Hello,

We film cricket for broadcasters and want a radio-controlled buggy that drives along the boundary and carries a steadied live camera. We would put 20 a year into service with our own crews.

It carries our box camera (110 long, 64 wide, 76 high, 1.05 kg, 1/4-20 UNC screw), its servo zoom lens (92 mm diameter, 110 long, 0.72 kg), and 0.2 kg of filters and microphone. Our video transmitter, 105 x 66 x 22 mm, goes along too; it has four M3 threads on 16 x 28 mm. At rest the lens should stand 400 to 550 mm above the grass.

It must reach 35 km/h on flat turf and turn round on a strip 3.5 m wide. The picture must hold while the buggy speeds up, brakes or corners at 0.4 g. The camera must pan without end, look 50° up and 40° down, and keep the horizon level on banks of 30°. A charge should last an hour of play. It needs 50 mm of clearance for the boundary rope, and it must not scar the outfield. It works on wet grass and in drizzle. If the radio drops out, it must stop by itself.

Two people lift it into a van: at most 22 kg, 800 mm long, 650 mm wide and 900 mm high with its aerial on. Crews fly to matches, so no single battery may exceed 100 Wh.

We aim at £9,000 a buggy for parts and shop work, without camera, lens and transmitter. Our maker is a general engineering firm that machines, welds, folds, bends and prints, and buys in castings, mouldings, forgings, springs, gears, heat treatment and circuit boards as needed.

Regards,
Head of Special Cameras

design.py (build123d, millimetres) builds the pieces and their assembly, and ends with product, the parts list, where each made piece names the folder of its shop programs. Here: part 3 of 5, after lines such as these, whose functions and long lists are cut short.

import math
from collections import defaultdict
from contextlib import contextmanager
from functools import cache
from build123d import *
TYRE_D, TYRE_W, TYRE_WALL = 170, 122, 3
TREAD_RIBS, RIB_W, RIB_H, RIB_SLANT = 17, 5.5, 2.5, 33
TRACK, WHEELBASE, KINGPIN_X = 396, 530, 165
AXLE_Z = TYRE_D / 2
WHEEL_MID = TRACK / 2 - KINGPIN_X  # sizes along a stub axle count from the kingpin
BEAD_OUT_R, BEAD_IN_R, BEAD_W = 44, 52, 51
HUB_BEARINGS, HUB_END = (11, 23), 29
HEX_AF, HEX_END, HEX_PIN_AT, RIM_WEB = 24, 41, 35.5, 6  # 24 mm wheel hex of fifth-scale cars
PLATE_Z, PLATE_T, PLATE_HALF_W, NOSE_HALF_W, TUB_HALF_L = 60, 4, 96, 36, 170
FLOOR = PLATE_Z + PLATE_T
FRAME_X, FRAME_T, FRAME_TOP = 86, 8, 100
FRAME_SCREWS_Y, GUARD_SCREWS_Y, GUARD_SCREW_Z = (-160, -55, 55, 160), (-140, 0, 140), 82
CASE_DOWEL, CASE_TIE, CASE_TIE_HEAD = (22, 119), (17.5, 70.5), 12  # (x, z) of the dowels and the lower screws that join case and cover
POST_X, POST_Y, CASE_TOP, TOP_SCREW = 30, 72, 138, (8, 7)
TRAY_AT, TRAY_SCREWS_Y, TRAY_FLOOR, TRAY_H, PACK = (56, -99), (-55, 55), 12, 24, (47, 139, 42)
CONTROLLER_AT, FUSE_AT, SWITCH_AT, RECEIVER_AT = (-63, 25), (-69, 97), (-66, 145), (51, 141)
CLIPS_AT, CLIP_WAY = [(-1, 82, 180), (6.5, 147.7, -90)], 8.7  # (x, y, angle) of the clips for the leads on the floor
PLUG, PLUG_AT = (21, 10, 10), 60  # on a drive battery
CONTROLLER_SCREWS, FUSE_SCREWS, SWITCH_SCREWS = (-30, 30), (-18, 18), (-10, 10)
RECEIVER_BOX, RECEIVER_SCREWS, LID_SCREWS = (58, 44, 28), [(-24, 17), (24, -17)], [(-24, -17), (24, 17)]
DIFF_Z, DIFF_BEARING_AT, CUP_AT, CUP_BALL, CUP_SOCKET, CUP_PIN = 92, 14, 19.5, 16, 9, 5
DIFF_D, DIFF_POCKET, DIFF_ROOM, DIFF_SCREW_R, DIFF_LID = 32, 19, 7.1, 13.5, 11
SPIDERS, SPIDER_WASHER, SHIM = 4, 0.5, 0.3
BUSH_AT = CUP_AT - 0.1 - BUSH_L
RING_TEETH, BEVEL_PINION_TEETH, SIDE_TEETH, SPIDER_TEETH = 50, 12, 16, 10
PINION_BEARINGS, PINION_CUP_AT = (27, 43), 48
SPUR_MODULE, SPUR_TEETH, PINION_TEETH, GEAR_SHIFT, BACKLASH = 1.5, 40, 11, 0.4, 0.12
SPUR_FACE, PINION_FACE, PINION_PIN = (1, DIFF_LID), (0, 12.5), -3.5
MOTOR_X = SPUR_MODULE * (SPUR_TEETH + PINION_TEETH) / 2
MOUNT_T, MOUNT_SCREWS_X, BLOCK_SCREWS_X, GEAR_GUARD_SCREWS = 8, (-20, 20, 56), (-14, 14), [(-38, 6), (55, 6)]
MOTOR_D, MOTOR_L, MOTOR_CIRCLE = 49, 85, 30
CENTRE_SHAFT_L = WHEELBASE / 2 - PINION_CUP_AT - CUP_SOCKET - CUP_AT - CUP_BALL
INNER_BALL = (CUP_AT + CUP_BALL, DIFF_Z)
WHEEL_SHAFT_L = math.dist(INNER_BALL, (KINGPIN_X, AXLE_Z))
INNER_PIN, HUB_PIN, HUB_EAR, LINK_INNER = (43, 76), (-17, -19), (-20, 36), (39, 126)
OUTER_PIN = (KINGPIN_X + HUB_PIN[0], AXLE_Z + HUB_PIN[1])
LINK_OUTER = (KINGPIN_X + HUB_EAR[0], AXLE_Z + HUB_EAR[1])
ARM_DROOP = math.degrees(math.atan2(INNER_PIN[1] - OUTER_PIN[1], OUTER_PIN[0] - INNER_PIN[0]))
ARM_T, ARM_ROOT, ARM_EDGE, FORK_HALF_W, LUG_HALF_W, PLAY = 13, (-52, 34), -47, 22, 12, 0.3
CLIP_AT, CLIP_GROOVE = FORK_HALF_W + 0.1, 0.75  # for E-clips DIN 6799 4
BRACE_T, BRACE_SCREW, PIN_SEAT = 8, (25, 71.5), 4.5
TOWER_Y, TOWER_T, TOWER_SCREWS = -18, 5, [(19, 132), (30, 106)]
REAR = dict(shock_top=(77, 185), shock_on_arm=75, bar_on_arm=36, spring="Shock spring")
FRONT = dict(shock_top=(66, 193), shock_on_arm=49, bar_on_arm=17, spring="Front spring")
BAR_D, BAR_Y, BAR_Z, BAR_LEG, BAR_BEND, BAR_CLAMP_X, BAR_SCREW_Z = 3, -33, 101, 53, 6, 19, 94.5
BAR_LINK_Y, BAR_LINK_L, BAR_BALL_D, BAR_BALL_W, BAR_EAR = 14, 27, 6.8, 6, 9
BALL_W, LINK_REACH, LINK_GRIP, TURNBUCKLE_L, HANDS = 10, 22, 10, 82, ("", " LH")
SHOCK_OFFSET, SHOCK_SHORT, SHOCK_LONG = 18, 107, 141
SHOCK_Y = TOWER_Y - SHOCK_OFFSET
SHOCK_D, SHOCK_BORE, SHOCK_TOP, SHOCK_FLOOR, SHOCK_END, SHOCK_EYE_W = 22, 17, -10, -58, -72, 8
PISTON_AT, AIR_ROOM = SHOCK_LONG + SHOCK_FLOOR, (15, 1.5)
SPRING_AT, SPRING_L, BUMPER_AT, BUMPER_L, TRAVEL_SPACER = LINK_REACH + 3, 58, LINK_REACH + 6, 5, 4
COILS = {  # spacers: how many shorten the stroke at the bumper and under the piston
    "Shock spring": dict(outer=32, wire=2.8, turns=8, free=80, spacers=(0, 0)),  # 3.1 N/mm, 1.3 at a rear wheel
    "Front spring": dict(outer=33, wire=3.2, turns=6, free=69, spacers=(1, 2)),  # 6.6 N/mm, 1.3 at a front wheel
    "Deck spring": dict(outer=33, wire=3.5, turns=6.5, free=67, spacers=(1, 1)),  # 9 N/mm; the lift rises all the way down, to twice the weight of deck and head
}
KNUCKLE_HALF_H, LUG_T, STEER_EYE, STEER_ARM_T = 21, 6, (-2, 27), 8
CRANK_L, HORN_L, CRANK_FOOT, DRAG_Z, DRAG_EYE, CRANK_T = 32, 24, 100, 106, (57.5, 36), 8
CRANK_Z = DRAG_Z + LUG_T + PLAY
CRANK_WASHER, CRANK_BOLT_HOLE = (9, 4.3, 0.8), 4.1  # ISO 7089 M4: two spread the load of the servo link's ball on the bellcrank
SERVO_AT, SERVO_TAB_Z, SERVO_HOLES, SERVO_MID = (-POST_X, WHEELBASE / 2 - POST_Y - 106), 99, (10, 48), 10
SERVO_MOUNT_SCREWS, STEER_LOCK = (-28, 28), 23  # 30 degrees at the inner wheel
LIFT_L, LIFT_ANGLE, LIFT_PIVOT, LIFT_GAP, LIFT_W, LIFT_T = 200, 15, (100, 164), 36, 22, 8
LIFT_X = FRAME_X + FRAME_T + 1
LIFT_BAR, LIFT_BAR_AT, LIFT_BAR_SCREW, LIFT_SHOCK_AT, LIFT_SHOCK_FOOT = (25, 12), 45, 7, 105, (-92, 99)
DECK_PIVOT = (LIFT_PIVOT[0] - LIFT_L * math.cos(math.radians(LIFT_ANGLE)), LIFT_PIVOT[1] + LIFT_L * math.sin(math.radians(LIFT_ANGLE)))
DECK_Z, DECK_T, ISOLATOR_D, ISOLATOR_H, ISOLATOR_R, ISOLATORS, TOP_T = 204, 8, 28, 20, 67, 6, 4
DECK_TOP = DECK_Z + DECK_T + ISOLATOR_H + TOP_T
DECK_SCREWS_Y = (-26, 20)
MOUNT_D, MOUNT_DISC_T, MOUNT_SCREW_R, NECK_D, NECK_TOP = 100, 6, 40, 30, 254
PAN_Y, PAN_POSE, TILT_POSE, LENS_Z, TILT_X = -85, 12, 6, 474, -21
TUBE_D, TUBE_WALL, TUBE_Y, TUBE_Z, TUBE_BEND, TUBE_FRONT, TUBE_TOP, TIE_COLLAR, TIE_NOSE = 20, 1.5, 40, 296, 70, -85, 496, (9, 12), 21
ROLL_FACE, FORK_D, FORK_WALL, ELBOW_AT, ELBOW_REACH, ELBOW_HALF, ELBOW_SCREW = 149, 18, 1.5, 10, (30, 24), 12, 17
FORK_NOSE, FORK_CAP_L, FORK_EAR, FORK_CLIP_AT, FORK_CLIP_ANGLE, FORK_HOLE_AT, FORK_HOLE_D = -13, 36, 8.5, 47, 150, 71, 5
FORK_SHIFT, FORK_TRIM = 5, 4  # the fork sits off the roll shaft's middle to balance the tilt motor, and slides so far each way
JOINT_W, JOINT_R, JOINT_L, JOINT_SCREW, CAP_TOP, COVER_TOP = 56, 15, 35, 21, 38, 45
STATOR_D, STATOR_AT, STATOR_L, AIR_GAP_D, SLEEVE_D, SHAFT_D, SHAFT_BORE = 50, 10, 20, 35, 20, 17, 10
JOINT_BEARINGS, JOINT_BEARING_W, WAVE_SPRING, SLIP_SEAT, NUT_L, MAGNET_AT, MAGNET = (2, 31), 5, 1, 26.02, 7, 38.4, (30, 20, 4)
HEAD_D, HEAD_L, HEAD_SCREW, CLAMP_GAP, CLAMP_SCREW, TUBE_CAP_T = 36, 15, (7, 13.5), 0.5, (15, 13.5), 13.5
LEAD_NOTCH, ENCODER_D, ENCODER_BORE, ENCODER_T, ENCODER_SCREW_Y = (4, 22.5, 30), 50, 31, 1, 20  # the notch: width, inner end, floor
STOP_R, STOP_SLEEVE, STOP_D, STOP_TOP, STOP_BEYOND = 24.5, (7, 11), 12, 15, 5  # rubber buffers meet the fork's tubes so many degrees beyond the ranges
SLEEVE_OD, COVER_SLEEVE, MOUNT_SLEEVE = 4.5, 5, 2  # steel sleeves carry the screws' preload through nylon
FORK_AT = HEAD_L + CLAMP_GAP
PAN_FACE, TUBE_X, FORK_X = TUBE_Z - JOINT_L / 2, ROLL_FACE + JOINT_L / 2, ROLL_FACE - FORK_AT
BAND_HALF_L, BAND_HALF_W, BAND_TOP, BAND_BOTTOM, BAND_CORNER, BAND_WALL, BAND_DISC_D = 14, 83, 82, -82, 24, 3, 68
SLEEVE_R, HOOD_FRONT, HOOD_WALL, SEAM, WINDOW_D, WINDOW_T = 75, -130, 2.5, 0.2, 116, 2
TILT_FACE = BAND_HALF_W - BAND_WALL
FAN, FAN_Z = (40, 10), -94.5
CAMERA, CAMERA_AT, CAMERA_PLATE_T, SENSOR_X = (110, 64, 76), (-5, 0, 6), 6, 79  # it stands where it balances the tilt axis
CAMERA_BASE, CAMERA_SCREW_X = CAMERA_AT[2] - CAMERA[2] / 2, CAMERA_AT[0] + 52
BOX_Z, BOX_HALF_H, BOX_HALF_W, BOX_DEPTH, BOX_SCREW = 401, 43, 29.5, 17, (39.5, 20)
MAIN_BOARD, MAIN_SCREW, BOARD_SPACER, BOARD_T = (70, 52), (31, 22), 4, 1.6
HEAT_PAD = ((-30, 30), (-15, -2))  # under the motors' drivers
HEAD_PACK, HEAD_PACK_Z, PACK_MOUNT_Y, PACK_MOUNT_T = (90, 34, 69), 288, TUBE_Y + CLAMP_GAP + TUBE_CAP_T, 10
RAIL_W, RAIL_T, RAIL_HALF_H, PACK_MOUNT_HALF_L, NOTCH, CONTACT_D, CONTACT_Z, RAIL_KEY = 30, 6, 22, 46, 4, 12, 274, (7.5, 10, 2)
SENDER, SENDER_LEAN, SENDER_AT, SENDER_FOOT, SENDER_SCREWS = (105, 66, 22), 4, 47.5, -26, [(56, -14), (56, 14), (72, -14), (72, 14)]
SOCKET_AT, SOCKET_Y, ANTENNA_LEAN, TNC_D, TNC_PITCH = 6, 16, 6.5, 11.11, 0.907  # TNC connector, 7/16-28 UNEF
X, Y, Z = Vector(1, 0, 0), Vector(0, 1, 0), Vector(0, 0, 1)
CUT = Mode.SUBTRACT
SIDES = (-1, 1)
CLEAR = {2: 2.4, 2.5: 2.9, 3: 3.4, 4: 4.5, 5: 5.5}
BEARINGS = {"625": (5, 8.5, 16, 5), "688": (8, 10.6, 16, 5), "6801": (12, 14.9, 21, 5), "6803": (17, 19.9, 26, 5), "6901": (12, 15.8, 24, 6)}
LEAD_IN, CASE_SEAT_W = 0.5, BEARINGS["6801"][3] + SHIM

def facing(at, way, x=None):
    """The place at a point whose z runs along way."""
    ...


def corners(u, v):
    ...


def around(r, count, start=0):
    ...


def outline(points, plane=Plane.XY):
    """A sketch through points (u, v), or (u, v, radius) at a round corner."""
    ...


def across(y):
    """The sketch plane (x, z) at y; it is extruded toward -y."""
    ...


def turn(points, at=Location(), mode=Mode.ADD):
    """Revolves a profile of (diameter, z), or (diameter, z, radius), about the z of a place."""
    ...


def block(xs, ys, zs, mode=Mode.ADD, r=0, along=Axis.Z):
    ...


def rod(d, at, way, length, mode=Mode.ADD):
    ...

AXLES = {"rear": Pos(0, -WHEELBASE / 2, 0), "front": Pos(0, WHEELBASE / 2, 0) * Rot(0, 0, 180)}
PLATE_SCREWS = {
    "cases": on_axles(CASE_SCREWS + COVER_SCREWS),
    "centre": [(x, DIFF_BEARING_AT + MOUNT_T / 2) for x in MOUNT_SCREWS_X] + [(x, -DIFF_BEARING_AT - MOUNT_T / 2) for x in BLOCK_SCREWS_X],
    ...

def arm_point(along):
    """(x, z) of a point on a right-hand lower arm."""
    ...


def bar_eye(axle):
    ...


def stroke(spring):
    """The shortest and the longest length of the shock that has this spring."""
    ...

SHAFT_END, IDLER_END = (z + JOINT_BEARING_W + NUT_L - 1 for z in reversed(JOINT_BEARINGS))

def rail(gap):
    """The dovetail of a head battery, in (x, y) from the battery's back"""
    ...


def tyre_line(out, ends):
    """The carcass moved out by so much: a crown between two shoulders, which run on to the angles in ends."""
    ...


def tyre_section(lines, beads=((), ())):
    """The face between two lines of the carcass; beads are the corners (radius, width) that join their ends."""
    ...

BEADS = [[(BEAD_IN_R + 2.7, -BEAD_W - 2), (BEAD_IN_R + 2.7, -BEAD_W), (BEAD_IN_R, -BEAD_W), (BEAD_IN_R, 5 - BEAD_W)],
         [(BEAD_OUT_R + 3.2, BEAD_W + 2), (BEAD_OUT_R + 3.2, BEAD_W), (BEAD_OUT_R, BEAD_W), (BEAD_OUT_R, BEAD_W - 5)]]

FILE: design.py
@cache
def chevron_tyre():
    """About its middle, the outer side up; its chevrons point toward +y."""
    band, length, ribs = Solid.revolve(tyre_section([tyre_line(RIB_H, (80, 80)), tyre_line(-1, (80, 80))]), 120, Axis.Z).rotate(Axis.Z, -60), 82, []
    for s in SIDES:
        with BuildSketch(Plane.YZ.offset(42)) as strip:
            with Locations(Rot(0, 0, s * (90 + RIB_SLANT)) * Pos(length / 2 - RIB_W / 2 - 1, 0)):
                SlotOverall(length, RIB_W)
        rib = band & Solid.extrude(strip.sketch.face(), 50 * X)
        ribs += [rib.solid().rotate(Axis.Z, -90 - (k + (s + 1) / 4) * 360 / TREAD_RIBS) for k in range(TREAD_RIBS)]
    with BuildPart() as tyre:
        revolve(tyre_section([tyre_line(0, (92, 112)), tyre_line(-TYRE_WALL, (72, 98))], BEADS), Axis.Z)
        add(ribs)
    return tyre.part


def make_right_tyre():
    return chevron_tyre().solid().mirror(Plane.XZ)


def make_left_tyre():
    return make_right_tyre().mirror(Plane.XZ)


def make_tyre_insert():
    edges, (inner, outer) = tyre_line(-TYRE_WALL, (72, 98))
    seat = [BEADS[0][-1], (BEAD_IN_R, 10 - WHEEL_MID), (BEAD_OUT_R, HEX_END - WHEEL_MID), BEADS[1][-1]]
    with BuildPart() as foam:
        revolve(Face(Wire([*edges, *Wire.make_polygon([inner, *((r, 0, w) for r, w in seat), outer], close=False).edges()])), Axis.Z)
    return foam.part


def make_drive_motor():
    """Its face lies on z = 0, and its shaft points to -z."""
    with BuildPart() as motor:
        fins = [p for z in range(14, 70, 8) for p in ((MOTOR_D, z), (MOTOR_D - 3, z), (MOTOR_D - 3, z + 3), (MOTOR_D, z + 3))]
        turn([(8.1, -2), (17.95, -2), (17.95, 0), (MOTOR_D, 0), *fins, (MOTOR_D, MOTOR_L - 2), (MOTOR_D - 4, MOTOR_L), (0, MOTOR_L), (0, 78), (8.1, 78), (8.1, 72), (27, 72), (27, 10), (8.1, 10)])
        for x, y in around(MOTOR_CIRCLE / 2, 4, 45):
            rod(4, (x, y, 0), Z, 8, CUT)
    return motor.part


def make_drive_rotor():
    tip = -(DIFF_BEARING_AT + MOUNT_T + 7)
    with BuildPart() as rotor:
        turn([(0, tip), (8, tip), (8, 10.2), (26, 10.2), (26, 71.8), (8, 71.8), (8, 77.8), (0, 77.8)])
        rod(3, (-4, 0, PINION_PIN - DIFF_BEARING_AT - MOUNT_T), X, 8, CUT)
    return rotor.part


def boxed_unit(size, screws=(), r=3):
    """A boxed unit that stands on z = 0; screws are the places of its M4 threads along y."""
    with BuildPart() as unit:
        block((-size[0] / 2, size[0] / 2), (-size[1] / 2, size[1] / 2), (0, size[2]), r=r)
        for y in screws:
            rod(4, (0, y, 0), Z, 10, CUT)
    return unit.part


def plug_nose(grip=0):
    """The keyed outline of a drive battery's plug; the socket's contacts close on it by grip."""
    half_w, half_l = (size / 2 - 1 - grip for size in PLUG[:2])
    return [(-half_w, -half_l), (half_w - 3, -half_l), (half_w, -1), (half_w, 1), (half_w - 3, half_l), (-half_w, half_l)]


def make_drive_battery():
    with BuildPart() as pack:
        add(boxed_unit(PACK))
        extrude(outline(plug_nose(0.04), Plane(origin=(0, PLUG_AT, PACK[2]))), -8, mode=CUT)
    return pack.part


def make_battery_plug():
    """It bears on z = 0, and its nose points to -z."""
    with BuildPart() as plug:
        add(boxed_unit(PLUG, r=1))
        extrude(outline(plug_nose()), -8)
    return plug.part


def make_speed_controller():
    with BuildPart() as unit:
        add(boxed_unit((40, 80, 34), CONTROLLER_SCREWS))
        for x in range(-15, 16, 6):
            block((x - 1.5, x + 1.5), (-40, 40), (24, 34), CUT)
        block((-18, 18), (-18, 18), (24, 44), r=4)
        turn([(12, 41), (33, 41), (33, 44), (12, 44)], mode=CUT)
    return unit.part


def make_disconnect():
    with BuildPart() as unit:
        add(boxed_unit((32, 32, 30), SWITCH_SCREWS, r=5))
        rod(22, (0, 0, 30), Z, 6)
        block((-3, 3), (-13, 13), (36, 46), r=2)
    return unit.part


def insert(d, length):
    with BuildPart() as bush:
        turn([(d, -length), (d + 1, -length), (d + 1, 0), (d, 0)])
    return bush.part


def grommet(hole):
    """In the wall of a fork's tube, which runs along x; its mouth looks up z."""
    with BuildPart() as ring:
        for d, low, high in ((hole, FORK_D - 2 * FORK_WALL, FORK_D), (hole + 2.4, FORK_D, FORK_D + 1.6), (hole + 1, FORK_D - 2 * FORK_WALL - 1.2, FORK_D - 2 * FORK_WALL)):
            outer, inner = (Solid.make_cylinder(size / 2, 20, Plane.YZ.offset(-10)) for size in (high, low))
            add((outer - inner) & Solid.make_cylinder(d / 2, FORK_D))
        rod(hole - 2, (0, 0, 0), Z, FORK_D, CUT)
    return ring.part


def make_battery_contact():
    with BuildPart() as contact:
        turn([(0, 0), (CONTACT_D, 0), (CONTACT_D, PACK_MOUNT_T - RAIL_T - 0.5), (CONTACT_D - 2, PACK_MOUNT_T - RAIL_T), (0, PACK_MOUNT_T - RAIL_T)])
    return contact.part


def make_window():
    with BuildPart() as glass:
        rod(WINDOW_D, (0, 0, 0), Z, WINDOW_T)
    return glass.part


def make_rotor():
    with BuildPart() as rotor:
        turn([(SLEEVE_D, STATOR_AT), (AIR_GAP_D - 0.4, STATOR_AT), (AIR_GAP_D - 0.4, STATOR_AT + STATOR_L), (SLEEVE_D, STATOR_AT + STATOR_L)])
    return rotor.part


def make_battery_strap():
    half, low, high = PACK[0] / 2, TRAY_FLOOR - 4, TRAY_FLOOR + PACK[2]
    with BuildPart() as strap:
        block((-half - 2, half + 2), (-10, 10), (low - 1.5, high + 1.5), r=2, along=Axis.Y)
        block((-half - 0.5, half + 0.5), (-10, 10), (low, high), CUT)
    return strap.part


def make_servo():
    """About its output, with z as in the car."""
    with BuildPart() as servo:
        block((-10, 10), (SERVO_MID - 20.3, SERVO_MID + 20.3), (SERVO_TAB_Z - 28, SERVO_TAB_Z + 11), r=2)
        block((-9, 9), (SERVO_MID - 27.5, SERVO_MID + 27.5), (SERVO_TAB_Z, SERVO_TAB_Z + 3))
        rod(6.05, (0, 0, SERVO_TAB_Z + 11), -Z, 10, CUT)
        for x, y in corners(SERVO_HOLES[0] / 2, SERVO_HOLES[1] / 2):
            rod(CLEAR[3], (x, SERVO_MID + y, SERVO_TAB_Z), Z, 3, CUT)
    return servo.part


def make_servo_horn():
    with BuildPart() as horn:
        rod(6, (0, 0, SERVO_TAB_Z + 1.2), Z, 12)
        rod(18, (0, 0, SERVO_TAB_Z + 11.5), Z, CRANK_Z + CRANK_T - SERVO_TAB_Z - 11.5)
        extrude(outline([(0, -7), (0, 7), (-HORN_L - 5, 5, 4.5), (-HORN_L - 5, -5, 4.5)], Plane.XY.offset(CRANK_Z)), CRANK_T)
        rod(4, (-HORN_L, 0, CRANK_Z), Z, CRANK_T, CUT)
    return horn.part


def make_isolator():
    with BuildPart() as mount:
        turn([(0, 8), (5, 8), (5, 0), (ISOLATOR_D, 0), (ISOLATOR_D, ISOLATOR_H), (5, ISOLATOR_H), (5, ISOLATOR_H - 8), (0, ISOLATOR_H - 8)])
    return mount.part


def make_stator():
    top, bore = STATOR_AT + STATOR_L, AIR_GAP_D + 0.4
    with BuildPart() as stator:
        turn([(bore, STATOR_AT), (bore + 1, STATOR_AT), (bore + 1, STATOR_AT - 2.5), (47, STATOR_AT - 2.5), (47, STATOR_AT), (STATOR_D - 0.04, STATOR_AT), (STATOR_D - 0.04, top),
              (47, top), (47, top + 2.5), (bore + 1, top + 2.5), (bore + 1, top), (bore, top)])
    return stator.part


def make_slip_ring():
    with BuildPart() as case:
        turn([(0, -20), (12.4, -20), (12.4, 0), (5.1, 0), (5.1, -16), (0, -16)])
    return case.part


def make_slip_ring_rotor():
    with BuildPart() as rotor:
        turn([(0, -15.8), (5, -15.8), (5, 0.2), (8.9, 0.2), (8.9, COVER_TOP - SHAFT_END), (0, COVER_TOP - SHAFT_END)])
    return rotor.part


def tube_plug(d, wall):
    with BuildPart() as plug:
        turn([(0, -8), (d - 2 * wall - 1, -8), (d - 2 * wall + 0.1, -7), (d - 2 * wall + 0.1, 0), (d, 0), (d, 1.5), (d - 2, 2.5), (0, 2.5)])
    return plug.part


def make_head_battery():
    """Its back lies on y = 0, and its nose points to +x."""
    length, thick, height = HEAD_PACK
    front, back, half, lock, pads = length / 2 - 2, -length / 2 - 2, height / 2, TUBE_Z - HEAD_PACK_Z, CONTACT_Z - HEAD_PACK_Z
    with BuildPart() as pack:
        block((back, front), (0, thick), (-half, half), r=4, along=Axis.Y)
        fillet(pack.edges().group_by(Axis.Y)[-1], 2)
        loft([outline([(a, -h, 3), (b, -h, 3), (b, h, 3), (a, h, 3)], Plane.YZ.offset(x)) for x, a, b, h in ((front - 1, 1, thick - 2, half - 2), (front + 10, 3, thick - 8, half - 15))])
        extrude(outline(rail(0), Plane.XY.offset(-RAIL_HALF_H)), 2 * RAIL_HALF_H)
        block((RAIL_W / 2, RAIL_W / 2 - NOTCH), (-RAIL_T, -1), (lock - 2.1, lock + 2.1), CUT)  # notch for the lock screw, key groove and four terminals
        block(RAIL_KEY[:2], (-RAIL_T, RAIL_KEY[2] - RAIL_T), (-RAIL_HALF_H, RAIL_HALF_H), CUT)
        for x in (-5.4, -1.8, 1.8, 5.4):
            block((x - 0.4, x + 0.4), (-RAIL_T, 0.5 - RAIL_T), (-RAIL_HALF_H, pads + 6), CUT)
        for z in (-6.75, -2.25, 2.25, 6.75):  # charge lamps and their button
            rod(2, (front - 8, thick, z), -Y, 0.6, CUT)
        block((front - 24, front - 18), (thick - 0.6, thick), (14, 19), CUT)
        for x in (front - 2.5, back + 7):  # seams of its end caps
            block((x - 0.3, x + 0.3), (thick - 0.5, thick), (-half, half), CUT)
        for k in range(5):  # grip
            block((back + 10 + 5 * k, back + 12 + 5 * k), (thick - 6, thick), (-half, 7 - half), CUT, r=0.8, along=Axis.Y)
    return pack.part


def make_transmitter():
    """Its length runs up x, and its front lies on z = 0."""
    length, width, thick = SENDER
    with BuildPart() as sender:
        block((SENDER_FOOT, SENDER_FOOT + length), (-width / 2, width / 2), (0, thick), r=1.5, along=Axis.X)
        for y in range(-24, 25, 8):
            block((SENDER_FOOT + 8, SENDER_FOOT + length - 8), (y - 2, y + 2), (thick - 2, thick), CUT)
        rod(TNC_D, (SENDER_FOOT + length, 0, SOCKET_AT), X, 6)
        for s in SIDES:  # video and supply sockets, and the seam of the lid
            rod(9, (SENDER_FOOT, s * SOCKET_Y, SOCKET_AT - 1), -X, 9)
            block((SENDER_FOOT, SENDER_FOOT + length), (s * width / 2, s * (width / 2 - 0.4)), (thick - 3, thick - 2.5), CUT)
        turn([(3.5, -5), (3.5, 0.8), (7, 0.8), (7, -5)], facing((46, width / 2, 4.5), Y))  # socket for setting it up
        rod(3.5, (46, width / 2, 4.5), -Y, 5, CUT)
        for x, y in SENDER_SCREWS:
            rod(3, (x, y, 0), Z, 6, CUT)
    return sender.part


def make_antenna():
    with BuildPart() as antenna:
        turn([(TNC_D, 0), (14, 0), (14, 7), (15, 8), (15, 17), (11, 19), (11, 22), (0, 22), (0, 6), (TNC_D, 6)])
        turn([(0, 0), (11, 0), (11, 3), (16, 3), (16, 36), (12.5, 38), (11.5, 128), (14, 129), (14, 224, 5), (0, 224)], Pos(0, 0, 20) * Rot(0, -ANTENNA_LEAN, 0))
    return antenna.part


def make_camera():
    """About the middle of its lens mount."""
    length, half_w, half_h = CAMERA[0], CAMERA[1] / 2, CAMERA[2] / 2
    with BuildPart() as camera:
        block((0, length), (-half_w, half_w), (-half_h, half_h), r=6, along=Axis.X)
        block((length - 1, length), (-24, 24), (-20, 20), CUT)
        rod(50, (0, 0, 0), X, 4, CUT)
        rod(6.35, (CAMERA_SCREW_X - CAMERA_AT[0], 0, -half_h), Z, 7, CUT)
    return camera.part


def make_fan():
    half, thick = FAN[0] / 2, FAN[1]
    with BuildPart() as fan:
        block((-half, half), (-half, half), (0, thick), r=3)
        turn([(20, 0), (FAN[0] - 2, 0), (FAN[0] - 2, thick), (20, thick)], mode=CUT)
        for way in (X, Y):
            rod(2, (0.5 - half) * way + (thick - 1.2) * Z, way, FAN[0] - 1)
    return fan.part


def make_power_button():
    """Its bezel bears on z = 0."""
    with BuildPart() as button:
        turn([(0, -15), (9, -15), (9, -11), (12, -11), (12, 0), (15, 0), (15, 1), (13, 2), (9, 2), (9, 3.5), (0, 4)])
    return button.part


def make_heat_pad():
    with BuildPart() as pad:
        block(*HEAT_PAD, (-BOARD_SPACER, 0))
    return pad.part


def make_lens():
    with BuildPart() as lens:
        turn([(0, -4), (50, -4), (50, 0), (62, 0), (62, 24), (84, 30), (84, 44), (88, 44), (88, 62), (84, 62), (84, 72), (88, 72), (88, 92), (92, 96), (92, 110), (84, 110), (82, 104), (0, 107)])
    return lens.part


def make_camera_screw():
    with BuildPart() as part:
        turn([(0, -11), (6.35, -11), (6.35, 0), (14, 0), (14, 3), (0, 3)])
        block((-7, 7), (-0.8, 0.8), (1.5, 3), CUT)
    return part.part


def make_inertial_sensor():
    with BuildPart() as sensor:
        block((-9, 9), (-18, 18), (0, 3), r=3)
        block((-9, 9), (-10, 10), (0, 8), r=1)
        for s in SIDES:
            rod(CLEAR[3], (0, s * 14, 0), Z, 3, CUT)
    return sensor.part


# ---------------------------------------------------------------- where each copy stands, in the order of assembly

PLACES, BODIES, STEPS, SCREWS = defaultdict(list), defaultdict(list, chassis=[]), [[]], {}
JOINS, JOINTS, LOOPS, COUPLES, STOPS, SPRINGS, DRIVES, WHEELS = [], [], [], [], [], [], [], []


def point(place, at=(0, 0, 0)):
    return [round(v, 4) for v in (place * Pos(*at)).position]


def direction(place, way=Z):
    return [round(v, 6) for v in (place * Pos(*way)).position - place.position]


def copy(piece, place, body):
    PLACES[piece].append(place)
    BODIES[body].append(f"{piece}-{len(PLACES[piece])}")
    return BODIES[body][-1]


def step(names, place, way, travel):
    if isinstance(way, list):
        STEPS[-1].append({"put": names, "path": [direction(place, move) for move in way]})
    else:
        STEPS[-1].append({"put": names, "from": direction(place, way), "travel": travel})


def put(piece, place, body, way=Z, travel=60, **joins):
    """Adds a copy that comes from way (in its own axes); joins name what it is pressed or glued to."""
    name = copy(piece, place, body)
    step([name], place, way, travel)
    JOINS.extend([name, other, how] for how, others in joins.items() for other in (others if isinstance(others, list) else [others]))
    return name


def put_unit(pieces, place, bodies, way=Z, travel=60):
    """The fixed and the moving part of a bought unit."""
    names = [copy(piece, place, body) for piece, body in zip(pieces, bodies)]
    step(names, place, way, travel)
    return names


@contextmanager
def group(name, place=Location(), way=Z, travel=150):
    """What is built on the bench and then put in as one."""
    STEPS.append([])
    yield
    steps = STEPS.pop()
    STEPS[-1].append({"group": name, "steps": steps})
    step(["@" + name], place, way, travel)


def fasten(head, d, length, frame, at, way, body, forming=False):
    """A screw whose head bears at a point and looks along way. Threads in metal, the shaft nuts' too, get thread lock."""
    name = f"{'Thread-forming ' + head if forming else head.capitalize()} screw {d}x{length}"
    SCREWS[name] = (head, d, length, forming)
    return put(name, frame * facing(at, way), body, travel=length + 4)


def bearing(size, place, outer_body, inner_body, way=Z, housing=None, shaft=None, fit="press"):
    outer, inner = put_unit([f"Bearing {size} outer", f"Bearing {size} inner"], place, [outer_body, inner_body], way, 45)
    JOINS.extend(join for join in ([outer, housing, fit], [inner, shaft, "press"]) if join[1])
    return outer, inner


def joint(name, on, place, way=Z, kind="hinge", moves=None, **more):
    JOINTS.append({"name": name, "type": kind, "on": on, "moves": moves or name, "at": point(place), "axis": direction(place, way), **more})


def loop(first, second, place, way=Z, **more):
    LOOPS.append({"between": [first, second], "at": point(place), "axis": direction(place, way), **more})


def from_below(key, forming=True):
    for x, y in PLATE_SCREWS[key]:
        fasten("countersunk", 4, 14 if forming else 12, Location(), (x, y, PLATE_Z), -Z, "chassis", forming)


def pinned(piece, place, body):
    """A piece that is slid onto a shaft and cross-pinned."""
    name = put(piece, place, body)
    put("Pin 3x16", place * facing((0, -8, CUP_PIN), Y), body, travel=20, press=name)
    return name


def dog_bone(follower, pin, output, ratio=1):
    """The pin through a shaft's ball is turned by the slots of a differential's cup."""
    body, cup = output
    COUPLES.append({"follows": follower, "drive": body, "ratio": ratio, "between": [pin, cup]})


def differential(name, place, lid):
    """Cup, side gears, spiders and the gear that closes it. It is filled with silicone oil and closed on liquid gasket."""
    outputs, flip = [f"{name} output {k}" for k in (1, 2)], place * Rot(180, 0, 0)
    cup = put("Differential cup", place, name)
    put("O-ring 8x1.5", flip * Pos(0, 0, DIFF_ROOM + 1), name, -Z, 30)
    put("Plain bush", flip * Pos(0, 0, BUSH_AT), name, travel=15, press=cup)
    put("Shim 8x14", flip * Pos(0, 0, DIFF_ROOM - SHIM), name, -Z, 30)
    far, arms, spiders = put("Side gear", flip, outputs[1], -Z), [place * Rot(0, 0, 360 * k / SPIDERS) * facing((0, 0, 0), X, Y) for k in range(SPIDERS)], []
    for k, arm in enumerate(arms, 1):
        spiders.append(put("Spider gear", arm, f"{name} spider {k}", Y, 30))
        put("Shim 3x6", arm * Pos(0, 0, DIFF_POCKET / 2 - SPIDER_WASHER), name, Y, 30)
    put("Spider block", place, name, travel=30)
    put("Pin 3x30", arms[0] * Pos(0, 0, -15), name, travel=35, press=cup)
    for arm in arms[1::2]:
        put("Pin 3x14", arm * Pos(0, 0, 1.6), name, travel=20, press=cup)
    near = put("Side gear", place, outputs[0])
    put("Shim 8x14", place * Pos(0, 0, DIFF_ROOM - SHIM), name, travel=30)
    with group(f"{name} lid", place, Z, 50):
        gear = put(lid, place, name)
        put("Plain bush", place * Pos(0, 0, BUSH_AT), name, travel=15, press=gear)
        put("O-ring 8x1.5", place * Pos(0, 0, DIFF_ROOM + 1), name, -Z, 20)
    for x, y in around(DIFF_SCREW_R, 4, 45):
        fasten("cap", 2.5, 10, place, (x, y, DIFF_LID), Z, name)
    cups = []
    for side, hub, body in zip((place, flip), (gear, cup), outputs):
        bearing("6801", side * Pos(0, 0, DIFF_BEARING_AT), "chassis", name, shaft=hub)
        cups.append((body, pinned("Drive cup", side * Pos(0, 0, CUP_AT), body)))
        joint(body, "chassis", place)
    joint(name, "chassis", place)
    for output, side_gear, spider in zip(outputs, (near, far), spiders):
        COUPLES.append({"follows": output, "drive": name, "ratio": 1, "between": [side_gear, spider], "planet": True})
    for k, (arm, spider) in enumerate(zip(arms, spiders)):
        joint(f"{name} spider {k + 1}", name, arm)
        COUPLES.append({"follows": f"{name} spider {k + 1}", "drive": outputs[k % 2], "ratio": 0, "between": [spider, (near, far)[k % 2]], "planet": True})
    return gear, cups


def ball_link(place, ball_axis, body, ball_body, hand=""):
    """A ball link screwed onto a rod along the x of place."""
    housing, ball = copy(f"Link housing{hand}", place, body), copy(f"Link ball{hand}", Plane(place.position, z_dir=ball_axis).location, ball_body)
    step([housing, ball], place, -X, 20)


def link(name, ends, ball_axis, bodies, way, travel=40):
    """A turnbuckle with a ball link and a lock nut at each end; a turn of it sets the length by 1.6 mm, in place."""
    a, b = map(Vector, ends)
    along = (b - a).normalized()
    up = Vector(ball_axis) - along * along.dot(Vector(ball_axis))
    with group(name, Location(), way, travel):
        put("Turnbuckle", facing((a + b) / 2, along, up), name)
        for at, heading, body, hand in zip((a, b), (along, -along), bodies, HANDS):
            put(f"Thin nut M5{hand}", facing(at + heading * LINK_REACH, heading, along.cross(up)), name, -Z, 20)
            ball_link(facing(at, up, heading), ball_axis, name, body, hand)


def swing(pivot, eye, anchor, length):
    """How far a lever turns about pivot, anticlockwise, until its eye lies length from anchor."""
    arm, span = math.dist(pivot, eye), math.dist(pivot, anchor)
    opening = lambda d: math.degrees(math.acos((arm**2 + span**2 - d**2) / (2 * arm * span)))
    side = (anchor[0] - pivot[0]) * (eye[1] - pivot[1]) - (anchor[1] - pivot[1]) * (eye[0] - pivot[0])
    return round((opening(length) - opening(math.dist(eye, anchor))) * math.copysign(1, side), 2)


def shock(name, mount, foot, top_body, foot_body, screw_length, coil, way=None):
    """A coil-over, filled with 500 cSt silicone oil, from a standoff on the face mount to the point foot. Gives the pairs that end its stroke."""
    top, foot, axis, body, rod_body = Vector(point(mount, (0, 0, SHOCK_OFFSET))), Vector(foot), Vector(direction(mount)), f"{name} shock", f"{name} shock rod"
    length, up, (outer_spacers, inner_spacers) = (top - foot).length, (top - foot).normalized(), COILS[coil]["spacers"]
    high, low = facing(top, up, axis.cross(up)), facing(foot, up, axis.cross(up))
    with group(body, Location(), up if way is None else way, 60):
        tube = put("Shock body", high, body)
        for k in (1, 3):
            put("O-ring 5x2", high * Pos(0, 0, SHOCK_FLOOR - 2.2 - k), body, -Z, 20)
        guide = put("Shock guide", high, body, -Z, 20)
        stem = put("Shock rod", low, rod_body, -Z)  # oiled, and lead-in first, so that no thread touches the O-rings
        spacers = [put("Travel spacer", low * Pos(0, 0, PISTON_AT - k * TRAVEL_SPACER), rod_body, press=stem) for k in range(inner_spacers, 0, -1)]
        put("Washer M3", low * Pos(0, 0, PISTON_AT), rod_body)
        piston = put("Shock piston", low * Pos(0, 0, PISTON_AT), rod_body)
        put("Lock nut M3", low * Pos(0, 0, PISTON_AT + 4), rod_body)
        inside = spacers[0] if spacers else piston
        put("Shock collar", low * Pos(0, 0, SPRING_AT + SPRING_L), body, Z, 60)
        put("Shock bladder", high * Pos(0, 0, SHOCK_TOP), body, travel=10)
        put("Shock cap", high, body, travel=20)
        spring = put(coil, low * Pos(0, 0, SPRING_AT), body, -Z, 80)
        outside = put("Shock bumper", low * Pos(0, 0, BUMPER_AT + outer_spacers * TRAVEL_SPACER), rod_body, -Z, 40, press=stem)
        if outer_spacers:
            put("Travel spacer", low * Pos(0, 0, BUMPER_AT), rod_body, -Z, 40, press=stem)
        put("Spring seat", low, rod_body, -Z, 30)
        ball_link(facing(foot, axis, up), axis, rod_body, foot_body)
        put("Shock standoff", mount, top_body, -Z, 20)
    face = SHOCK_OFFSET + SHOCK_EYE_W / 2 + 0.1
    put("Washer M4", mount * Pos(0, 0, face), top_body, travel=10)
    fasten("cap", 4, screw_length, mount, (0, 0, face + 0.8), Z, top_body)
    ends = [round(end - length, 2) for end in stroke(coil)]
    joint(body, top_body, high, Y)
    joint(rod_body, body, high, -Z, "slide", range=ends)
    loop(rod_body, foot_body, low, Y)
    STOPS.extend({"joint": rod_body, "at": at, "between": pair} for at, pair in zip(ends, ([outside, guide], [inside, tube])))
    SPRINGS.append({"copy": spring, "from": [body, point(low, (0, 0, SPRING_AT + SPRING_L))], "to": [rod_body, point(low, (0, 0, SPRING_AT))]})
    return [outside, guide], [inside, tube]


def arm_place(frame, s):
    return frame * Pos(s * INNER_PIN[0], 0, INNER_PIN[1]) * Rot(0, ARM_DROOP if s > 0 else 180 - ARM_DROOP, 0)


def corner_name(end, s):
    return f"{end} {'right' if (s > 0) == (end == 'rear') else 'left'}"


def wheel_place(frame, s):
    return frame * facing((s * KINGPIN_X, 0, AXLE_Z), s * X, Z)


def corner(end, s, output):
    """Hub, wheel shaft, upper link and shock on one lower arm."""
    frame, axle, name = AXLES[end], FRONT if end == "front" else REAR, corner_name(end, s)
    arm, hub, wheel, shaft = (f"{name} {part}" for part in ("arm", "hub", "wheel", "shaft"))
    spindle = f"{name} knuckle" if end == "front" else hub
    centre, stub = frame * Pos(s * KINGPIN_X, 0, AXLE_Z), wheel_place(frame, s)
    carrier, knuckle = centre * Rot(0, 0, 90 - 90 * s), centre * Rot(0, 90 - 90 * s, 0)
    ball = Vector(s * INNER_BALL[0], 0, INNER_BALL[1])
    outward = (Vector(s * KINGPIN_X, 0, AXLE_Z) - ball).normalized()
    bone = frame * facing(ball, outward, outward.cross(s * Y))
    with group(hub, frame, [12 * s * X, 120 * outward]):
        housing = put("Knuckle", knuckle, spindle) if end == "front" else put("Rear hub", carrier, hub)
        (inboard, outboard), fit = (stub * Pos(0, 0, z) for z in HUB_BEARINGS), "press" if end == "front" else "glue"
        with group(shaft, stub, -Z, 100):  # a tube round the axle's socket pushes its bearing home by the outer ring
            bar = put("Wheel shaft", bone, shaft)
            put("Joint barrel", bone * Pos(0, 0, WHEEL_SHAFT_L) * Rot(0, 90, 0), f"{name} barrel", travel=20)
            with group(f"{name} stub axle", stub, Z, 20):
                axle_name = put("Stub axle", stub, wheel)
                bearing("6901", inboard, spindle, wheel, Z, housing, axle_name, fit)
            put("Pin 3x20", stub * facing((0, -10, 0), Y), wheel, travel=25, press=axle_name)
            dog_bone(wheel, put("Pin 3x16", bone * facing((-8, 0, 0), X), shaft, travel=20, press=bar), output, direction(frame, X)[0])
        bearing("6901", outboard, spindle, wheel, Z, housing, axle_name, fit)  # pushed by both rings, with the socket's rim on a tube anvil
        hexa = put("Wheel hex", stub, wheel)
        put("Pin 4x24", stub * facing((0, -HEX_AF / 2, HEX_PIN_AT), Y), wheel, travel=30, press=hexa)
        if end == "front":
            put("Hub carrier", carrier, hub, [-16 * X, Vector(-135, 0, 7)])
            for up in SIDES:
                pivot = centre * facing((0, 0, up * KNUCKLE_HALF_H), up * Z)
                put("Pivot bush", pivot, spindle, travel=15)
                fasten("button", 4, 16, pivot, (0, 0, LUG_T + 2 * PLAY + 1.4), Z, spindle)
            joint(spindle, hub, centre)
    pin = frame * facing((s * OUTER_PIN[0], 0, OUTER_PIN[1]), Y, Z)
    put("Hub pin", pin, arm, -Z)
    for side in SIDES:
        put("E-clip 4", pin * facing((0, 0, side * (CLIP_AT + 0.02)), side * Z, X), arm, -X, 12)
    inner, outer = (frame * Pos(s * x, 0, z) for x, z in (LINK_INNER, LINK_OUTER))
    put("Link spacer", inner * facing((0, TOWER_Y + TOWER_T, 0), Y), "chassis", travel=15)
    link(f"{name} link", [point(inner), point(outer)], direction(frame, Y), ["chassis", hub], Z)
    fasten("button", 4, 30, inner, (0, TOWER_Y, 0), -Y, "chassis")
    put("Lock nut M4", inner * facing((0, BALL_W / 2, 0), Y), "chassis", travel=12)
    fasten("button", 4, 30, carrier, (HUB_EAR[0], -LUG_HALF_W, HUB_EAR[1]), -Y, hub)
    put("Lock nut M4", carrier * facing((HUB_EAR[0], LUG_HALF_W, HUB_EAR[1]), Y), hub, travel=12)
    top, foot = frame * facing((s * axle["shock_top"][0], TOWER_Y, axle["shock_top"][1]), -Y), arm_place(frame, s) * Pos(axle["shock_on_arm"], SHOCK_Y, 0)
    stops = shock(name, top, point(foot), "chassis", arm, 35, axle["spring"])
    put("Lock nut M4", top * facing((0, 0, -TOWER_T), -Z), "chassis", travel=12)
    fasten("button", 4, 25, foot, (0, ARM_EDGE - SHOCK_Y, 0), -Y, arm, True)
    ends = [swing(INNER_PIN, arm_point(axle["shock_on_arm"]), axle["shock_top"], length) for length in stroke(axle["spring"])]
    joint(arm, "chassis", arm_place(frame, s), -s * Y, range=sorted(ends))
    STOPS.extend({"joint": arm, "at": at, "between": pair} for at, pair in zip(ends, stops))
    joint(hub, arm, pin)
    joint(f"{name} link", "chassis", inner, Y)
    loop(f"{name} link", hub, outer, Y)
    joint(wheel, spindle, Pos(stub.position), X)
    joint(f"{name} barrel", wheel, stub, Y)
    joint(shaft, f"{name} barrel", bone * Pos(0, 0, WHEEL_SHAFT_L), X)
    loop(output[0], shaft, bone, X, type="slot", along=direction(frame, X))

def axle_unit(end, output):
    """Gear case, differential, tower, arms, both corners and the anti-roll bar; its shaft slides into the centre differential."""
    frame, axle, shaft = AXLES[end], FRONT if end == "front" else REAR, f"{end} shaft"
    with group(f"{end} axle", frame, [-20 * Y, 120 * Z]):
        case, pinion_at = put("Gear case", frame, "chassis"), frame * facing((0, 0, DIFF_Z), Y, X)
        for z, way in zip(PINION_BEARINGS, (-Z, Z)):
            bearing("688", pinion_at * Pos(0, 0, z), "chassis", shaft, way, case, fit="glue")
        pinion = put("Bevel pinion", pinion_at, shaft, -Z, 70)
        pinned("Shaft coupling", pinion_at * Pos(0, 0, PINION_CUP_AT), shaft)
        bone = pinion_at * Pos(0, 0, PINION_CUP_AT + CUP_SOCKET)
        bar = pinned("Centre shaft", bone, shaft)
        put("Shaft ball", bone * Pos(0, 0, CENTRE_SHAFT_L), shaft, travel=15)
        dog_bone(shaft, put("Pin 3x16", bone * facing((-8, 0, CENTRE_SHAFT_L), X), shaft, travel=20, press=bar), output, direction(frame, Y)[1])
        with group(f"{end} differential", frame, -Y, 60):
            ring, outputs = differential(f"{end} differential", frame * facing((0, 0, DIFF_Z), X, Z), "Ring gear")
            for s in SIDES:  # moved from side to side in steps of 0.1, they set the backlash
                put("Shim 18x21", frame * facing((s * (DIFF_BEARING_AT + CASE_SEAT_W - SHIM), 0, DIFF_Z), s * X), "chassis", travel=30)
        for s in SIDES:
            put("Pin 3x14", frame * facing((s * CASE_DOWEL[0], 8, CASE_DOWEL[1]), -Y), "chassis", travel=15, press=case)
        put("Gear cover", frame, "chassis", -Y)
        for s in SIDES:
            fasten("button", 3, 25, frame, (s * CASE_TIE[0], CASE_TIE_HEAD, CASE_TIE[1]), Y, "chassis", True)
        put(f"{end.capitalize()} tower", frame * across(TOWER_Y + TOWER_T).location, "chassis", Z)
        for s in SIDES:
            for x, z in TOWER_SCREWS:
                fasten("button", 4, 30, frame, (s * x, TOWER_Y, z), -Y, "chassis", True)

        def brace(y, way):
            put("Pin brace", frame * facing((0, y, 0), way, Z.cross(way)), "chassis", travel=30)
            for s in SIDES:
                fasten("button", 4, 20, frame, (s * BRACE_SCREW[0], y + way.Y * BRACE_T, BRACE_SCREW[1]), way, "chassis", True)

        brace(ARM_ROOT[1], Y)
        for s in SIDES:
            arm = f"{corner_name(end, s)} arm"
            put(f"{end.capitalize()} arm", arm_place(frame, s), arm, X)
            put("Hinge pin", frame * facing((s * INNER_PIN[0], ARM_ROOT[0] - PIN_SEAT, INNER_PIN[1]), Y), "chassis", -Z, 100)
        brace(ARM_ROOT[0], -Y)
        half, z = bar_eye(axle)
        slope = Rot(math.degrees(math.atan2(z - BAR_Z, BAR_LINK_Y - BAR_Y)), 0, 0)
        for s in SIDES:
            arm, foot = f"{corner_name(end, s)} arm", frame * facing((s * half, BAR_LINK_Y, z - BAR_LINK_L), Y, Z)
            top = frame * Pos(s * half, BAR_LINK_Y, z) * slope * facing((0, 0, 0), Y, Z)
            step([copy("Bar link", foot, arm), copy("Bar ball", foot, arm), copy("Bar ball", top, arm)], foot, X, 20)
            fasten("button", 3, 25, foot, (0, 0, BAR_BALL_W / 2 + BAR_EAR), Z, arm, True)
        bar = put(f"{end.capitalize()} anti-roll bar", frame * Pos(0, BAR_Y, BAR_Z) * slope, "chassis", -Y, 90)
        SPRINGS.append({"copy": bar, **{key: [f"{corner_name(end, s)} arm", point(frame, (s * half, BAR_LINK_Y, z))] for key, s in zip(("from", "to"), SIDES)}})
        for s, output in zip((1, -1), outputs):
            put("Bar clamp", frame * facing((s * BAR_CLAMP_X, BAR_Y, BAR_Z), -Y, X), "chassis", travel=20)
            fasten("button", 3, 12, frame, (s * BAR_CLAMP_X, BAR_Y - 4, BAR_SCREW_Z), -Y, "chassis", True)
            corner(end, s, output)
    joint(shaft, "chassis", pinion_at)
    COUPLES.append({"follows": f"{end} differential", "drive": shaft, "ratio": -BEVEL_PINION_TEETH / RING_TEETH, "between": [ring, pinion]})


def centre_drive():
    centre, motor_at = facing((0, 0, DIFF_Z), Y, X), facing((MOTOR_X, DIFF_BEARING_AT + MOUNT_T, DIFF_Z), Y, X)
    with group("centre drive"):
        with group("centre differential"):
            spur, outputs = differential("centre differential", centre, "Spur gear")
        with group("motor", centre, Z, 60):
            put("Motor mount", facing((0, DIFF_BEARING_AT, 0), Y, -X), "chassis")
            motor = put_unit(["Drive motor", "Drive motor rotor"], motor_at, ["chassis", "motor"])
            for x, y in around(MOTOR_CIRCLE / 2, 4, 45):
                fasten("cap", 4, 10, motor_at, (x, y, 4 - MOUNT_T), -Z, "chassis")
            pinion = put("Motor pinion", centre * Pos(MOTOR_X, 0, 0), "motor", -Z, 30)
            put("Pin 3x14", centre * facing((MOTOR_X - 7, 0, PINION_PIN), X), "motor", travel=20, press=pinion)
        put("Bearing block", facing((0, -DIFF_BEARING_AT, 0), -Y, X), "chassis", travel=40)
    from_below("centre", forming=False)
    put("Gear guard", Location(), "chassis", travel=80)
    from_below("gear guard")
    joint("motor", "chassis", motor_at)
    COUPLES.append({"follows": "motor", "drive": "centre differential", "ratio": -SPUR_TEETH / PINION_TEETH, "between": [pinion, spur]})
    DRIVES.append({"joint": "centre differential", "by": motor, "rated": 2.9, "peak": 4.8, "speed": 31000})  # 3 and 5 N m a wheel, 40 km/h
    return outputs


def steering():
    frame, servo_at, ball_z = AXLES["front"], Pos(*SERVO_AT, 0), CRANK_Z + CRANK_T + BALL_W / 2
    outers = [frame * Pos(s * (KINGPIN_X + STEER_EYE[0]), STEER_EYE[1], AXLE_Z + (STEER_ARM_T + BALL_W) / 2) for s in SIDES]
    with group("steering linkage", frame, Z, 100):
        put("Drag bar", frame * Pos(0, 0, DRAG_Z), "drag bar")
        for s, outer in zip(SIDES, outers):
            name, inner = corner_name("front", s), frame * Pos(s * DRAG_EYE[0], DRAG_EYE[1], DRAG_Z - BALL_W / 2)
            link(f"{name} tie rod", [point(inner), point(outer)], Z, ["drag bar", f"{name} knuckle"], -Z)
            fasten("button", 4, 16, inner, (0, 0, -BALL_W / 2), -Z, "drag bar")
            joint(f"{name} tie rod", "drag bar", inner, Z, "ball")
            loop(f"{name} tie rod", f"{name} knuckle", outer, type="ball")
        for s, piece, body in ((1, "Bellcrank", "bellcrank"), (-1, "Idler crank", "idler crank")):
            put(piece, frame * Pos(s * POST_X, POST_Y, 0), body, travel=40)
            pivot = frame * facing((s * POST_X, POST_Y - CRANK_L, CRANK_Z), -Z)
            put("Pivot bush", pivot, body, travel=15)
            fasten("button", 4, 18, pivot, (0, 0, LUG_T + 2 * PLAY + 1.4), Z, body, True)
            joint(body, "chassis", frame * Pos(s * POST_X, POST_Y, CRANK_Z))
    joint("drag bar", "bellcrank", frame * Pos(POST_X, POST_Y - CRANK_L, CRANK_Z))
    loop("drag bar", "idler crank", frame * Pos(-POST_X, POST_Y - CRANK_L, CRANK_Z))
    for s, outer in zip(SIDES, outers):
        fasten("button", 4, 16, outer, (0, 0, BALL_W / 2), Z, f"{corner_name('front', s)} knuckle")
    with group("servo", travel=80):
        put("Servo mount", servo_at * Pos(0, SERVO_MID, FLOOR), "chassis")
        servo = put_unit(["Steering servo", "Servo saver horn"], servo_at, ["chassis", "steering"])
        for x, y in corners(SERVO_HOLES[0] / 2, SERVO_HOLES[1] / 2):
            fasten("button", 3, 12, servo_at, (x, SERVO_MID + y, SERVO_TAB_Z + 3), Z, "chassis", True)
    from_below("servo")
    horn, lever = servo_at * Pos(-HORN_L, 0, ball_z), frame * Pos(POST_X + HORN_L, POST_Y, ball_z)
    put("Washer M4", lever * Pos(0, 0, -BALL_W / 2 - CRANK_WASHER[2]), "bellcrank", travel=10)
    link("servo link", [point(horn), point(lever)], Z, ["steering", "bellcrank"], Z)
    fasten("button", 4, 16, horn, (0, 0, BALL_W / 2), Z, "steering")
    fasten("button", 4, 25, lever, (0, 0, BALL_W / 2), Z, "bellcrank")
    under = lever * facing((0, 0, CRANK_Z - ball_z), -Z)
    put("Washer M4", under, "bellcrank", travel=10)
    put("Lock nut M4", under * Pos(0, 0, CRANK_WASHER[2]), "bellcrank", travel=12)
    joint("steering", "chassis", servo_at * Pos(0, 0, CRANK_Z), range=[-STEER_LOCK, STEER_LOCK])
    joint("servo link", "steering", horn)
    loop("servo link", "bellcrank", lever)
    DRIVES.append({"joint": "steering", "by": servo, "rated": 3.4, "peak": 4.4, "speed": 300})


def chassis():
    put("Chassis plate", Pos(0, 0, PLATE_Z), "chassis")
    for end, output in zip(AXLES, reversed(centre_drive())):
        axle_unit(end, output)
    from_below("cases")
    for x, y in PLATE_SCREWS["posts"]:
        put("Post", Pos(x, y, FLOOR), "chassis", travel=80)
    from_below("posts", forming=False)
    steering()
    for frame in AXLES.values():
        put("Top plate", frame * Pos(0, 0, CASE_TOP), "chassis", travel=70)
        for s in SIDES:
            fasten("button", 4, 16, frame, (s * TOP_SCREW[0], TOP_SCREW[1], CASE_TOP + PLATE_T), Z, "chassis", True)
            fasten("button", 4, 12, frame, (s * POST_X, POST_Y, CASE_TOP + PLATE_T), Z, "chassis")
    for piece, (x, y) in (("Speed controller", CONTROLLER_AT), ("Main fuse", FUSE_AT), ("Battery disconnect", SWITCH_AT)):
        put(piece, Pos(x, y, FLOOR), "chassis", [-8 * X, 80 * Z] if piece != "Speed controller" else Z, 80)
    from_below("electrics", forming=False)
    at = Pos(*RECEIVER_AT, FLOOR)
    box = put("Receiver box", at, "chassis")
    from_below("receiver")
    put("Drive receiver", at * Pos(0, 0, 2), "chassis", glue=box)  # on foam tape
    put("Receiver lid", at * Pos(0, 0, RECEIVER_BOX[2]), "chassis", travel=120)
    for x, y in LID_SCREWS:
        fasten("button", 3, 12, at, (x, y, RECEIVER_BOX[2] + 3), Z, "chassis", True)
    for s in SIDES:
        put("Battery tray", Pos(s * TRAY_AT[0], TRAY_AT[1], FLOOR), "chassis")
    from_below("trays")
    for (x, y, angle), aside in zip(CLIPS_AT, ([30 * Y, 10 * X], [-18 * Y])):
        put("Cable clip", Pos(x, y, FLOOR) * Rot(0, 0, angle), "chassis", [4 * Z, *aside, 100 * Z])
    from_below("clips")
    for s in SIDES:
        put("Side frame", facing((s * (FRAME_X + FRAME_T / 2) - FRAME_T / 2, 0, 0), X, Y), "chassis", Y, 120)
        put("Side guard", Rot(0, 0, 90 - 90 * s), "chassis", X, 30)
        for y in GUARD_SCREWS_Y:
            fasten("button", 4, 12, Location(), (s * (FRAME_X + FRAME_T + 5), y, GUARD_SCREW_Z), s * X, "chassis")
    from_below("frames", forming=False)


def sprung_deck():
    deck, slope = Pos(0, PAN_Y, 0), Vector(0, DECK_PIVOT[0] - LIFT_PIVOT[0], DECK_PIVOT[1] - LIFT_PIVOT[1]).normalized()
    with group("deck", travel=100):
        put("Lower deck", deck * Pos(0, 0, DECK_Z), "deck")
        for x, y in around(ISOLATOR_R, ISOLATORS):
            put("Isolator", deck * Pos(x, y, DECK_Z + DECK_T), "deck", travel=30)
            fasten("button", 5, 14, deck, (x, y, DECK_Z), -Z, "deck")
        with group("upper deck", travel=30):
            put("Upper deck", deck * Pos(0, 0, DECK_TOP - TOP_T), "deck")
            put("Head mount", deck * Pos(0, 0, DECK_TOP), "deck", travel=20)
            for x, y in around(MOUNT_SCREW_R, 4, 45):
                fasten("button", 4, 10, deck, (x, y, DECK_TOP - TOP_T), -Z, "deck")
        for x, y in around(ISOLATOR_R, ISOLATORS):
            fasten("button", 5, 10, deck, (x, y, DECK_TOP), Z, "deck")
        for s in SIDES:
            put("Deck bracket", facing((s * (FRAME_X + FRAME_T / 2) - FRAME_T / 2, *DECK_PIVOT), X, Y), "deck", s * Z, 20)
            for y in DECK_SCREWS_Y:
                fasten("countersunk", 4, 16, deck, (s * (FRAME_X + FRAME_T), y, DECK_Z + DECK_T / 2), s * X, "deck")
    for body, drop in (("lower lift arms", LIFT_GAP), ("deck lift", 0)):
        root = Vector(0, LIFT_PIVOT[0], LIFT_PIVOT[1] - drop)
        put("Lift bar", facing(root + slope * LIFT_BAR_AT, X, slope), body, travel=200)
        for s in SIDES:
            arm = facing(root + s * LIFT_X * X, s * X, slope)
            for x, other in ((0, "chassis"), (LIFT_L, "deck")):
                put("Pivot spacer", arm * Pos(x, 0, FRAME_X + FRAME_T - LIFT_X), other, travel=30)
            with group(f"{body} {'left' if s < 0 else 'right'}", arm, Z, 40):
                truss = put("Lift arm", arm, body)
                for x, other in ((0, "chassis"), (LIFT_L, "deck")):
                    bearing("625", arm * Pos(x, 0, LIFT_T - BEARINGS["625"][3]), body, other, housing=truss)
            for x, other in ((0, "chassis"), *((LIFT_BAR_AT + side * LIFT_BAR_SCREW, body) for side in SIDES), (LIFT_L, "deck")):
                fasten("cap", 5, 16, arm, (x, 0, LIFT_T), Z, other)
    eye = Vector(0, *LIFT_PIVOT) + slope * LIFT_SHOCK_AT
    for s in SIDES:
        top, foot = facing(eye + s * (LIFT_X + LIFT_T) * X, s * X), facing((s * (FRAME_X + FRAME_T), *LIFT_SHOCK_FOOT), s * X)
        reach = LIFT_X + LIFT_T + SHOCK_OFFSET - FRAME_X - FRAME_T
        put("Shock foot", foot, "chassis", travel=20)
        stops = shock(f"deck {'left' if s < 0 else 'right'}", top, point(foot, (0, 0, reach)), "deck lift", "chassis", 30, "Deck spring", s * X)
        fasten("cap", 4, 40, foot, (0, 0, reach + BALL_W / 2), Z, "chassis")
    ends = [-swing(LIFT_PIVOT, (eye.Y, eye.Z), LIFT_SHOCK_FOOT, length) for length in stroke("Deck spring")]
    JOINTS.insert(0, {"name": "deck lift", "type": "hinge", "on": "chassis", "moves": "deck lift", "at": [0, *LIFT_PIVOT], "axis": [-1, 0, 0], "range": ends})
    STOPS.extend({"joint": "deck lift", "at": at, "between": pair} for at, pair in zip(ends, stops))
    joint("lower lift arms", "chassis", Pos(0, LIFT_PIVOT[0], LIFT_PIVOT[1] - LIFT_GAP), X)
    joint("deck", "deck lift", Pos(0, *DECK_PIVOT), X)
    loop("deck", "lower lift arms", Pos(0, DECK_PIVOT[0], DECK_PIVOT[1] - LIFT_GAP), X)


def drive_batteries():
    """Unplugged and unstrapped, a pack is tipped up behind and drawn out between deck and rear tower."""
    tip = 27
    for k, s in enumerate(SIDES, 1):
        at = Pos(s * TRAY_AT[0], TRAY_AT[1], FLOOR)
        pack = put("Drive battery", at * Pos(0, 0, TRAY_FLOOR), "chassis", Vector(0, -math.cos(math.radians(tip)), math.sin(math.radians(tip))), 300)
        STEPS[-1][-1]["turn"] = {"at": point(at, (0, PACK[1] / 2, TRAY_H)), "axis": [-1, 0, 0], "angle": tip}
        strap = copy("Battery strap", at, "chassis")
        STEPS[-1].append({"put": [strap], "in_place": "tied"})
        JOINS.extend([strap, other, "tie"] for other in (f"Battery tray-{k}", pack))
        put("Battery plug", at * Pos(0, PLUG_AT, TRAY_FLOOR + PACK[2]), "chassis", [12 * Z, 55 * Y, 110 * Z, 350 * Y], press=pack)


def wheels():
    for end, frame in AXLES.items():
        for s in SIDES:
            name, stub = corner_name(end, s), wheel_place(frame, s)
            body, middle = f"{name} wheel", facing(point(stub, (0, 0, WHEEL_MID)), direction(stub), -Y)
            with group(body, stub, Z, 100):
                rim = put("Rim", stub, body)
                tyre_name = copy(f"{name.split()[1].capitalize()} tyre", middle, body)
                foam = copy("Tyre insert", middle, body)
                step([tyre_name, foam], stub, Z, 120)
                JOINS.append([tyre_name, rim, "glue"])
            put("Washer M10", stub * Pos(0, 0, HEX_END + RIM_WEB), body)
            put("Lock nut M10", stub * Pos(0, 0, HEX_END + RIM_WEB + 2), body)
            WHEELS.append([body, tyre_name])


PAN = Pos(0, PAN_Y, 0) * Rot(0, 0, PAN_POSE)
ROLL = PAN * Pos(0, 0, LENS_Z)
FORK = ROLL * Pos(0, FORK_SHIFT, 0)
HOOD = FORK * Pos(TILT_X, 0, 0) * Rot(0, TILT_POSE, 0)
PAN_JOINT, ROLL_JOINT, TILT_JOINT = PAN * facing((0, 0, PAN_FACE), Z, -X), ROLL * facing((ROLL_FACE, 0, 0), X, Z), HOOD * facing((0, -TILT_FACE, 0), Y, -X)
LID, TRAY = (PAN * facing((TUBE_X, 0, BOX_Z), way, Z) for way in (-X, X))


def direct_drive(name, place, shaft_place, pieces, stator_body, rotor_body):
    """Housing, bearings, frameless motor, shaft, cap and encoder of one joint of the head."""
    housing_piece, shaft_piece, cover_piece = pieces
    housing = put(housing_piece, place, stator_body)
    put("Wave spring", place * Pos(0, 0, JOINT_BEARINGS[0] - WAVE_SPRING), stator_body, travel=45)
    front = bearing("6803", place * Pos(0, 0, JOINT_BEARINGS[0]), stator_body, rotor_body)[1]
    shaft = put(shaft_piece, shaft_place, rotor_body, -Z, press=front)
    sleeve = put("Rotor sleeve", shaft_place, rotor_body, glue=shaft)
    motor = put_unit(["Gimbal stator", "Gimbal rotor"], place, [stator_body, rotor_body])
    JOINS.extend([[motor[0], housing, "glue"], [motor[1], sleeve, "glue"]])
    with group(f"{name} cap", place, Z, 30):
        cap = put("Motor cap", place, stator_body)
        bearing("6803", place * Pos(0, 0, JOINT_BEARINGS[1]), stator_body, rotor_body, -Z, cap)
    nut = put("Shaft nut", shaft_place * Pos(0, 0, JOINT_BEARINGS[1] + JOINT_BEARING_W), rotor_body, travel=20)
    put("Ring magnet", shaft_place * Pos(0, 0, MAGNET_AT), rotor_body, travel=20, glue=nut)
    put("Encoder board", place * Pos(0, 0, CAP_TOP), stator_body, travel=20)
    for s in SIDES:
        fasten("cap", 2, 5, place, (0, s * ENCODER_SCREW_Y, CAP_TOP + ENCODER_T), Z, stator_body)
    if name == "pan":
        ring = put_unit(["Slip ring", "Slip ring rotor"], place * Pos(0, 0, SHAFT_END), [rotor_body, stator_body], travel=30)
    cover = put(cover_piece, place, stator_body, travel=50)
    if name == "pan":
        JOINS.extend([[ring[0], shaft, "glue"], [ring[1], cover, "glue"]])  # with silicone, which lets go for a change
    for x, y in corners(JOINT_SCREW, JOINT_SCREW):
        put("Cover sleeve", place * Pos(x, y, CAP_TOP), stator_body, travel=10)
        fasten("button", 3, 14, place, (x, y, CAP_TOP + COVER_SLEEVE), Z, stator_body)
    return housing, shaft, motor


def end_stop(joint_place, at, body):
    """A rubber buffer round a steel sleeve, on the output face of a joint."""
    place = joint_place * facing((*at, 0), -Z)
    sleeve = put("Stop sleeve", place, body, travel=15)
    fasten("cap", 4, 16, place, (0, 0, STOP_SLEEVE[1]), Z, body)
    put("Stop buffer", place * Pos(0, 0, BAND_WALL), body, travel=15, press=sleeve)


def tube_cap(place, s):
    return put("Tube cap", place * facing((0, s * TUBE_Y, JOINT_L / 2), X, -s * Z), "pan", Y, 30)


def fork_cap(shaft_place, shaft, tube):
    cap = put("Fork cap", shaft_place * facing((0, 0, -FORK_AT), X, -Y), "roll", Y, 20)
    for x, y in corners(*HEAD_SCREW):
        fasten("button", 3, 16, shaft_place, (x, y, -FORK_AT - FORK_EAR), -Z, "roll")
    JOINS.extend([tube, other, "clamp"] for other in (cap, shaft))
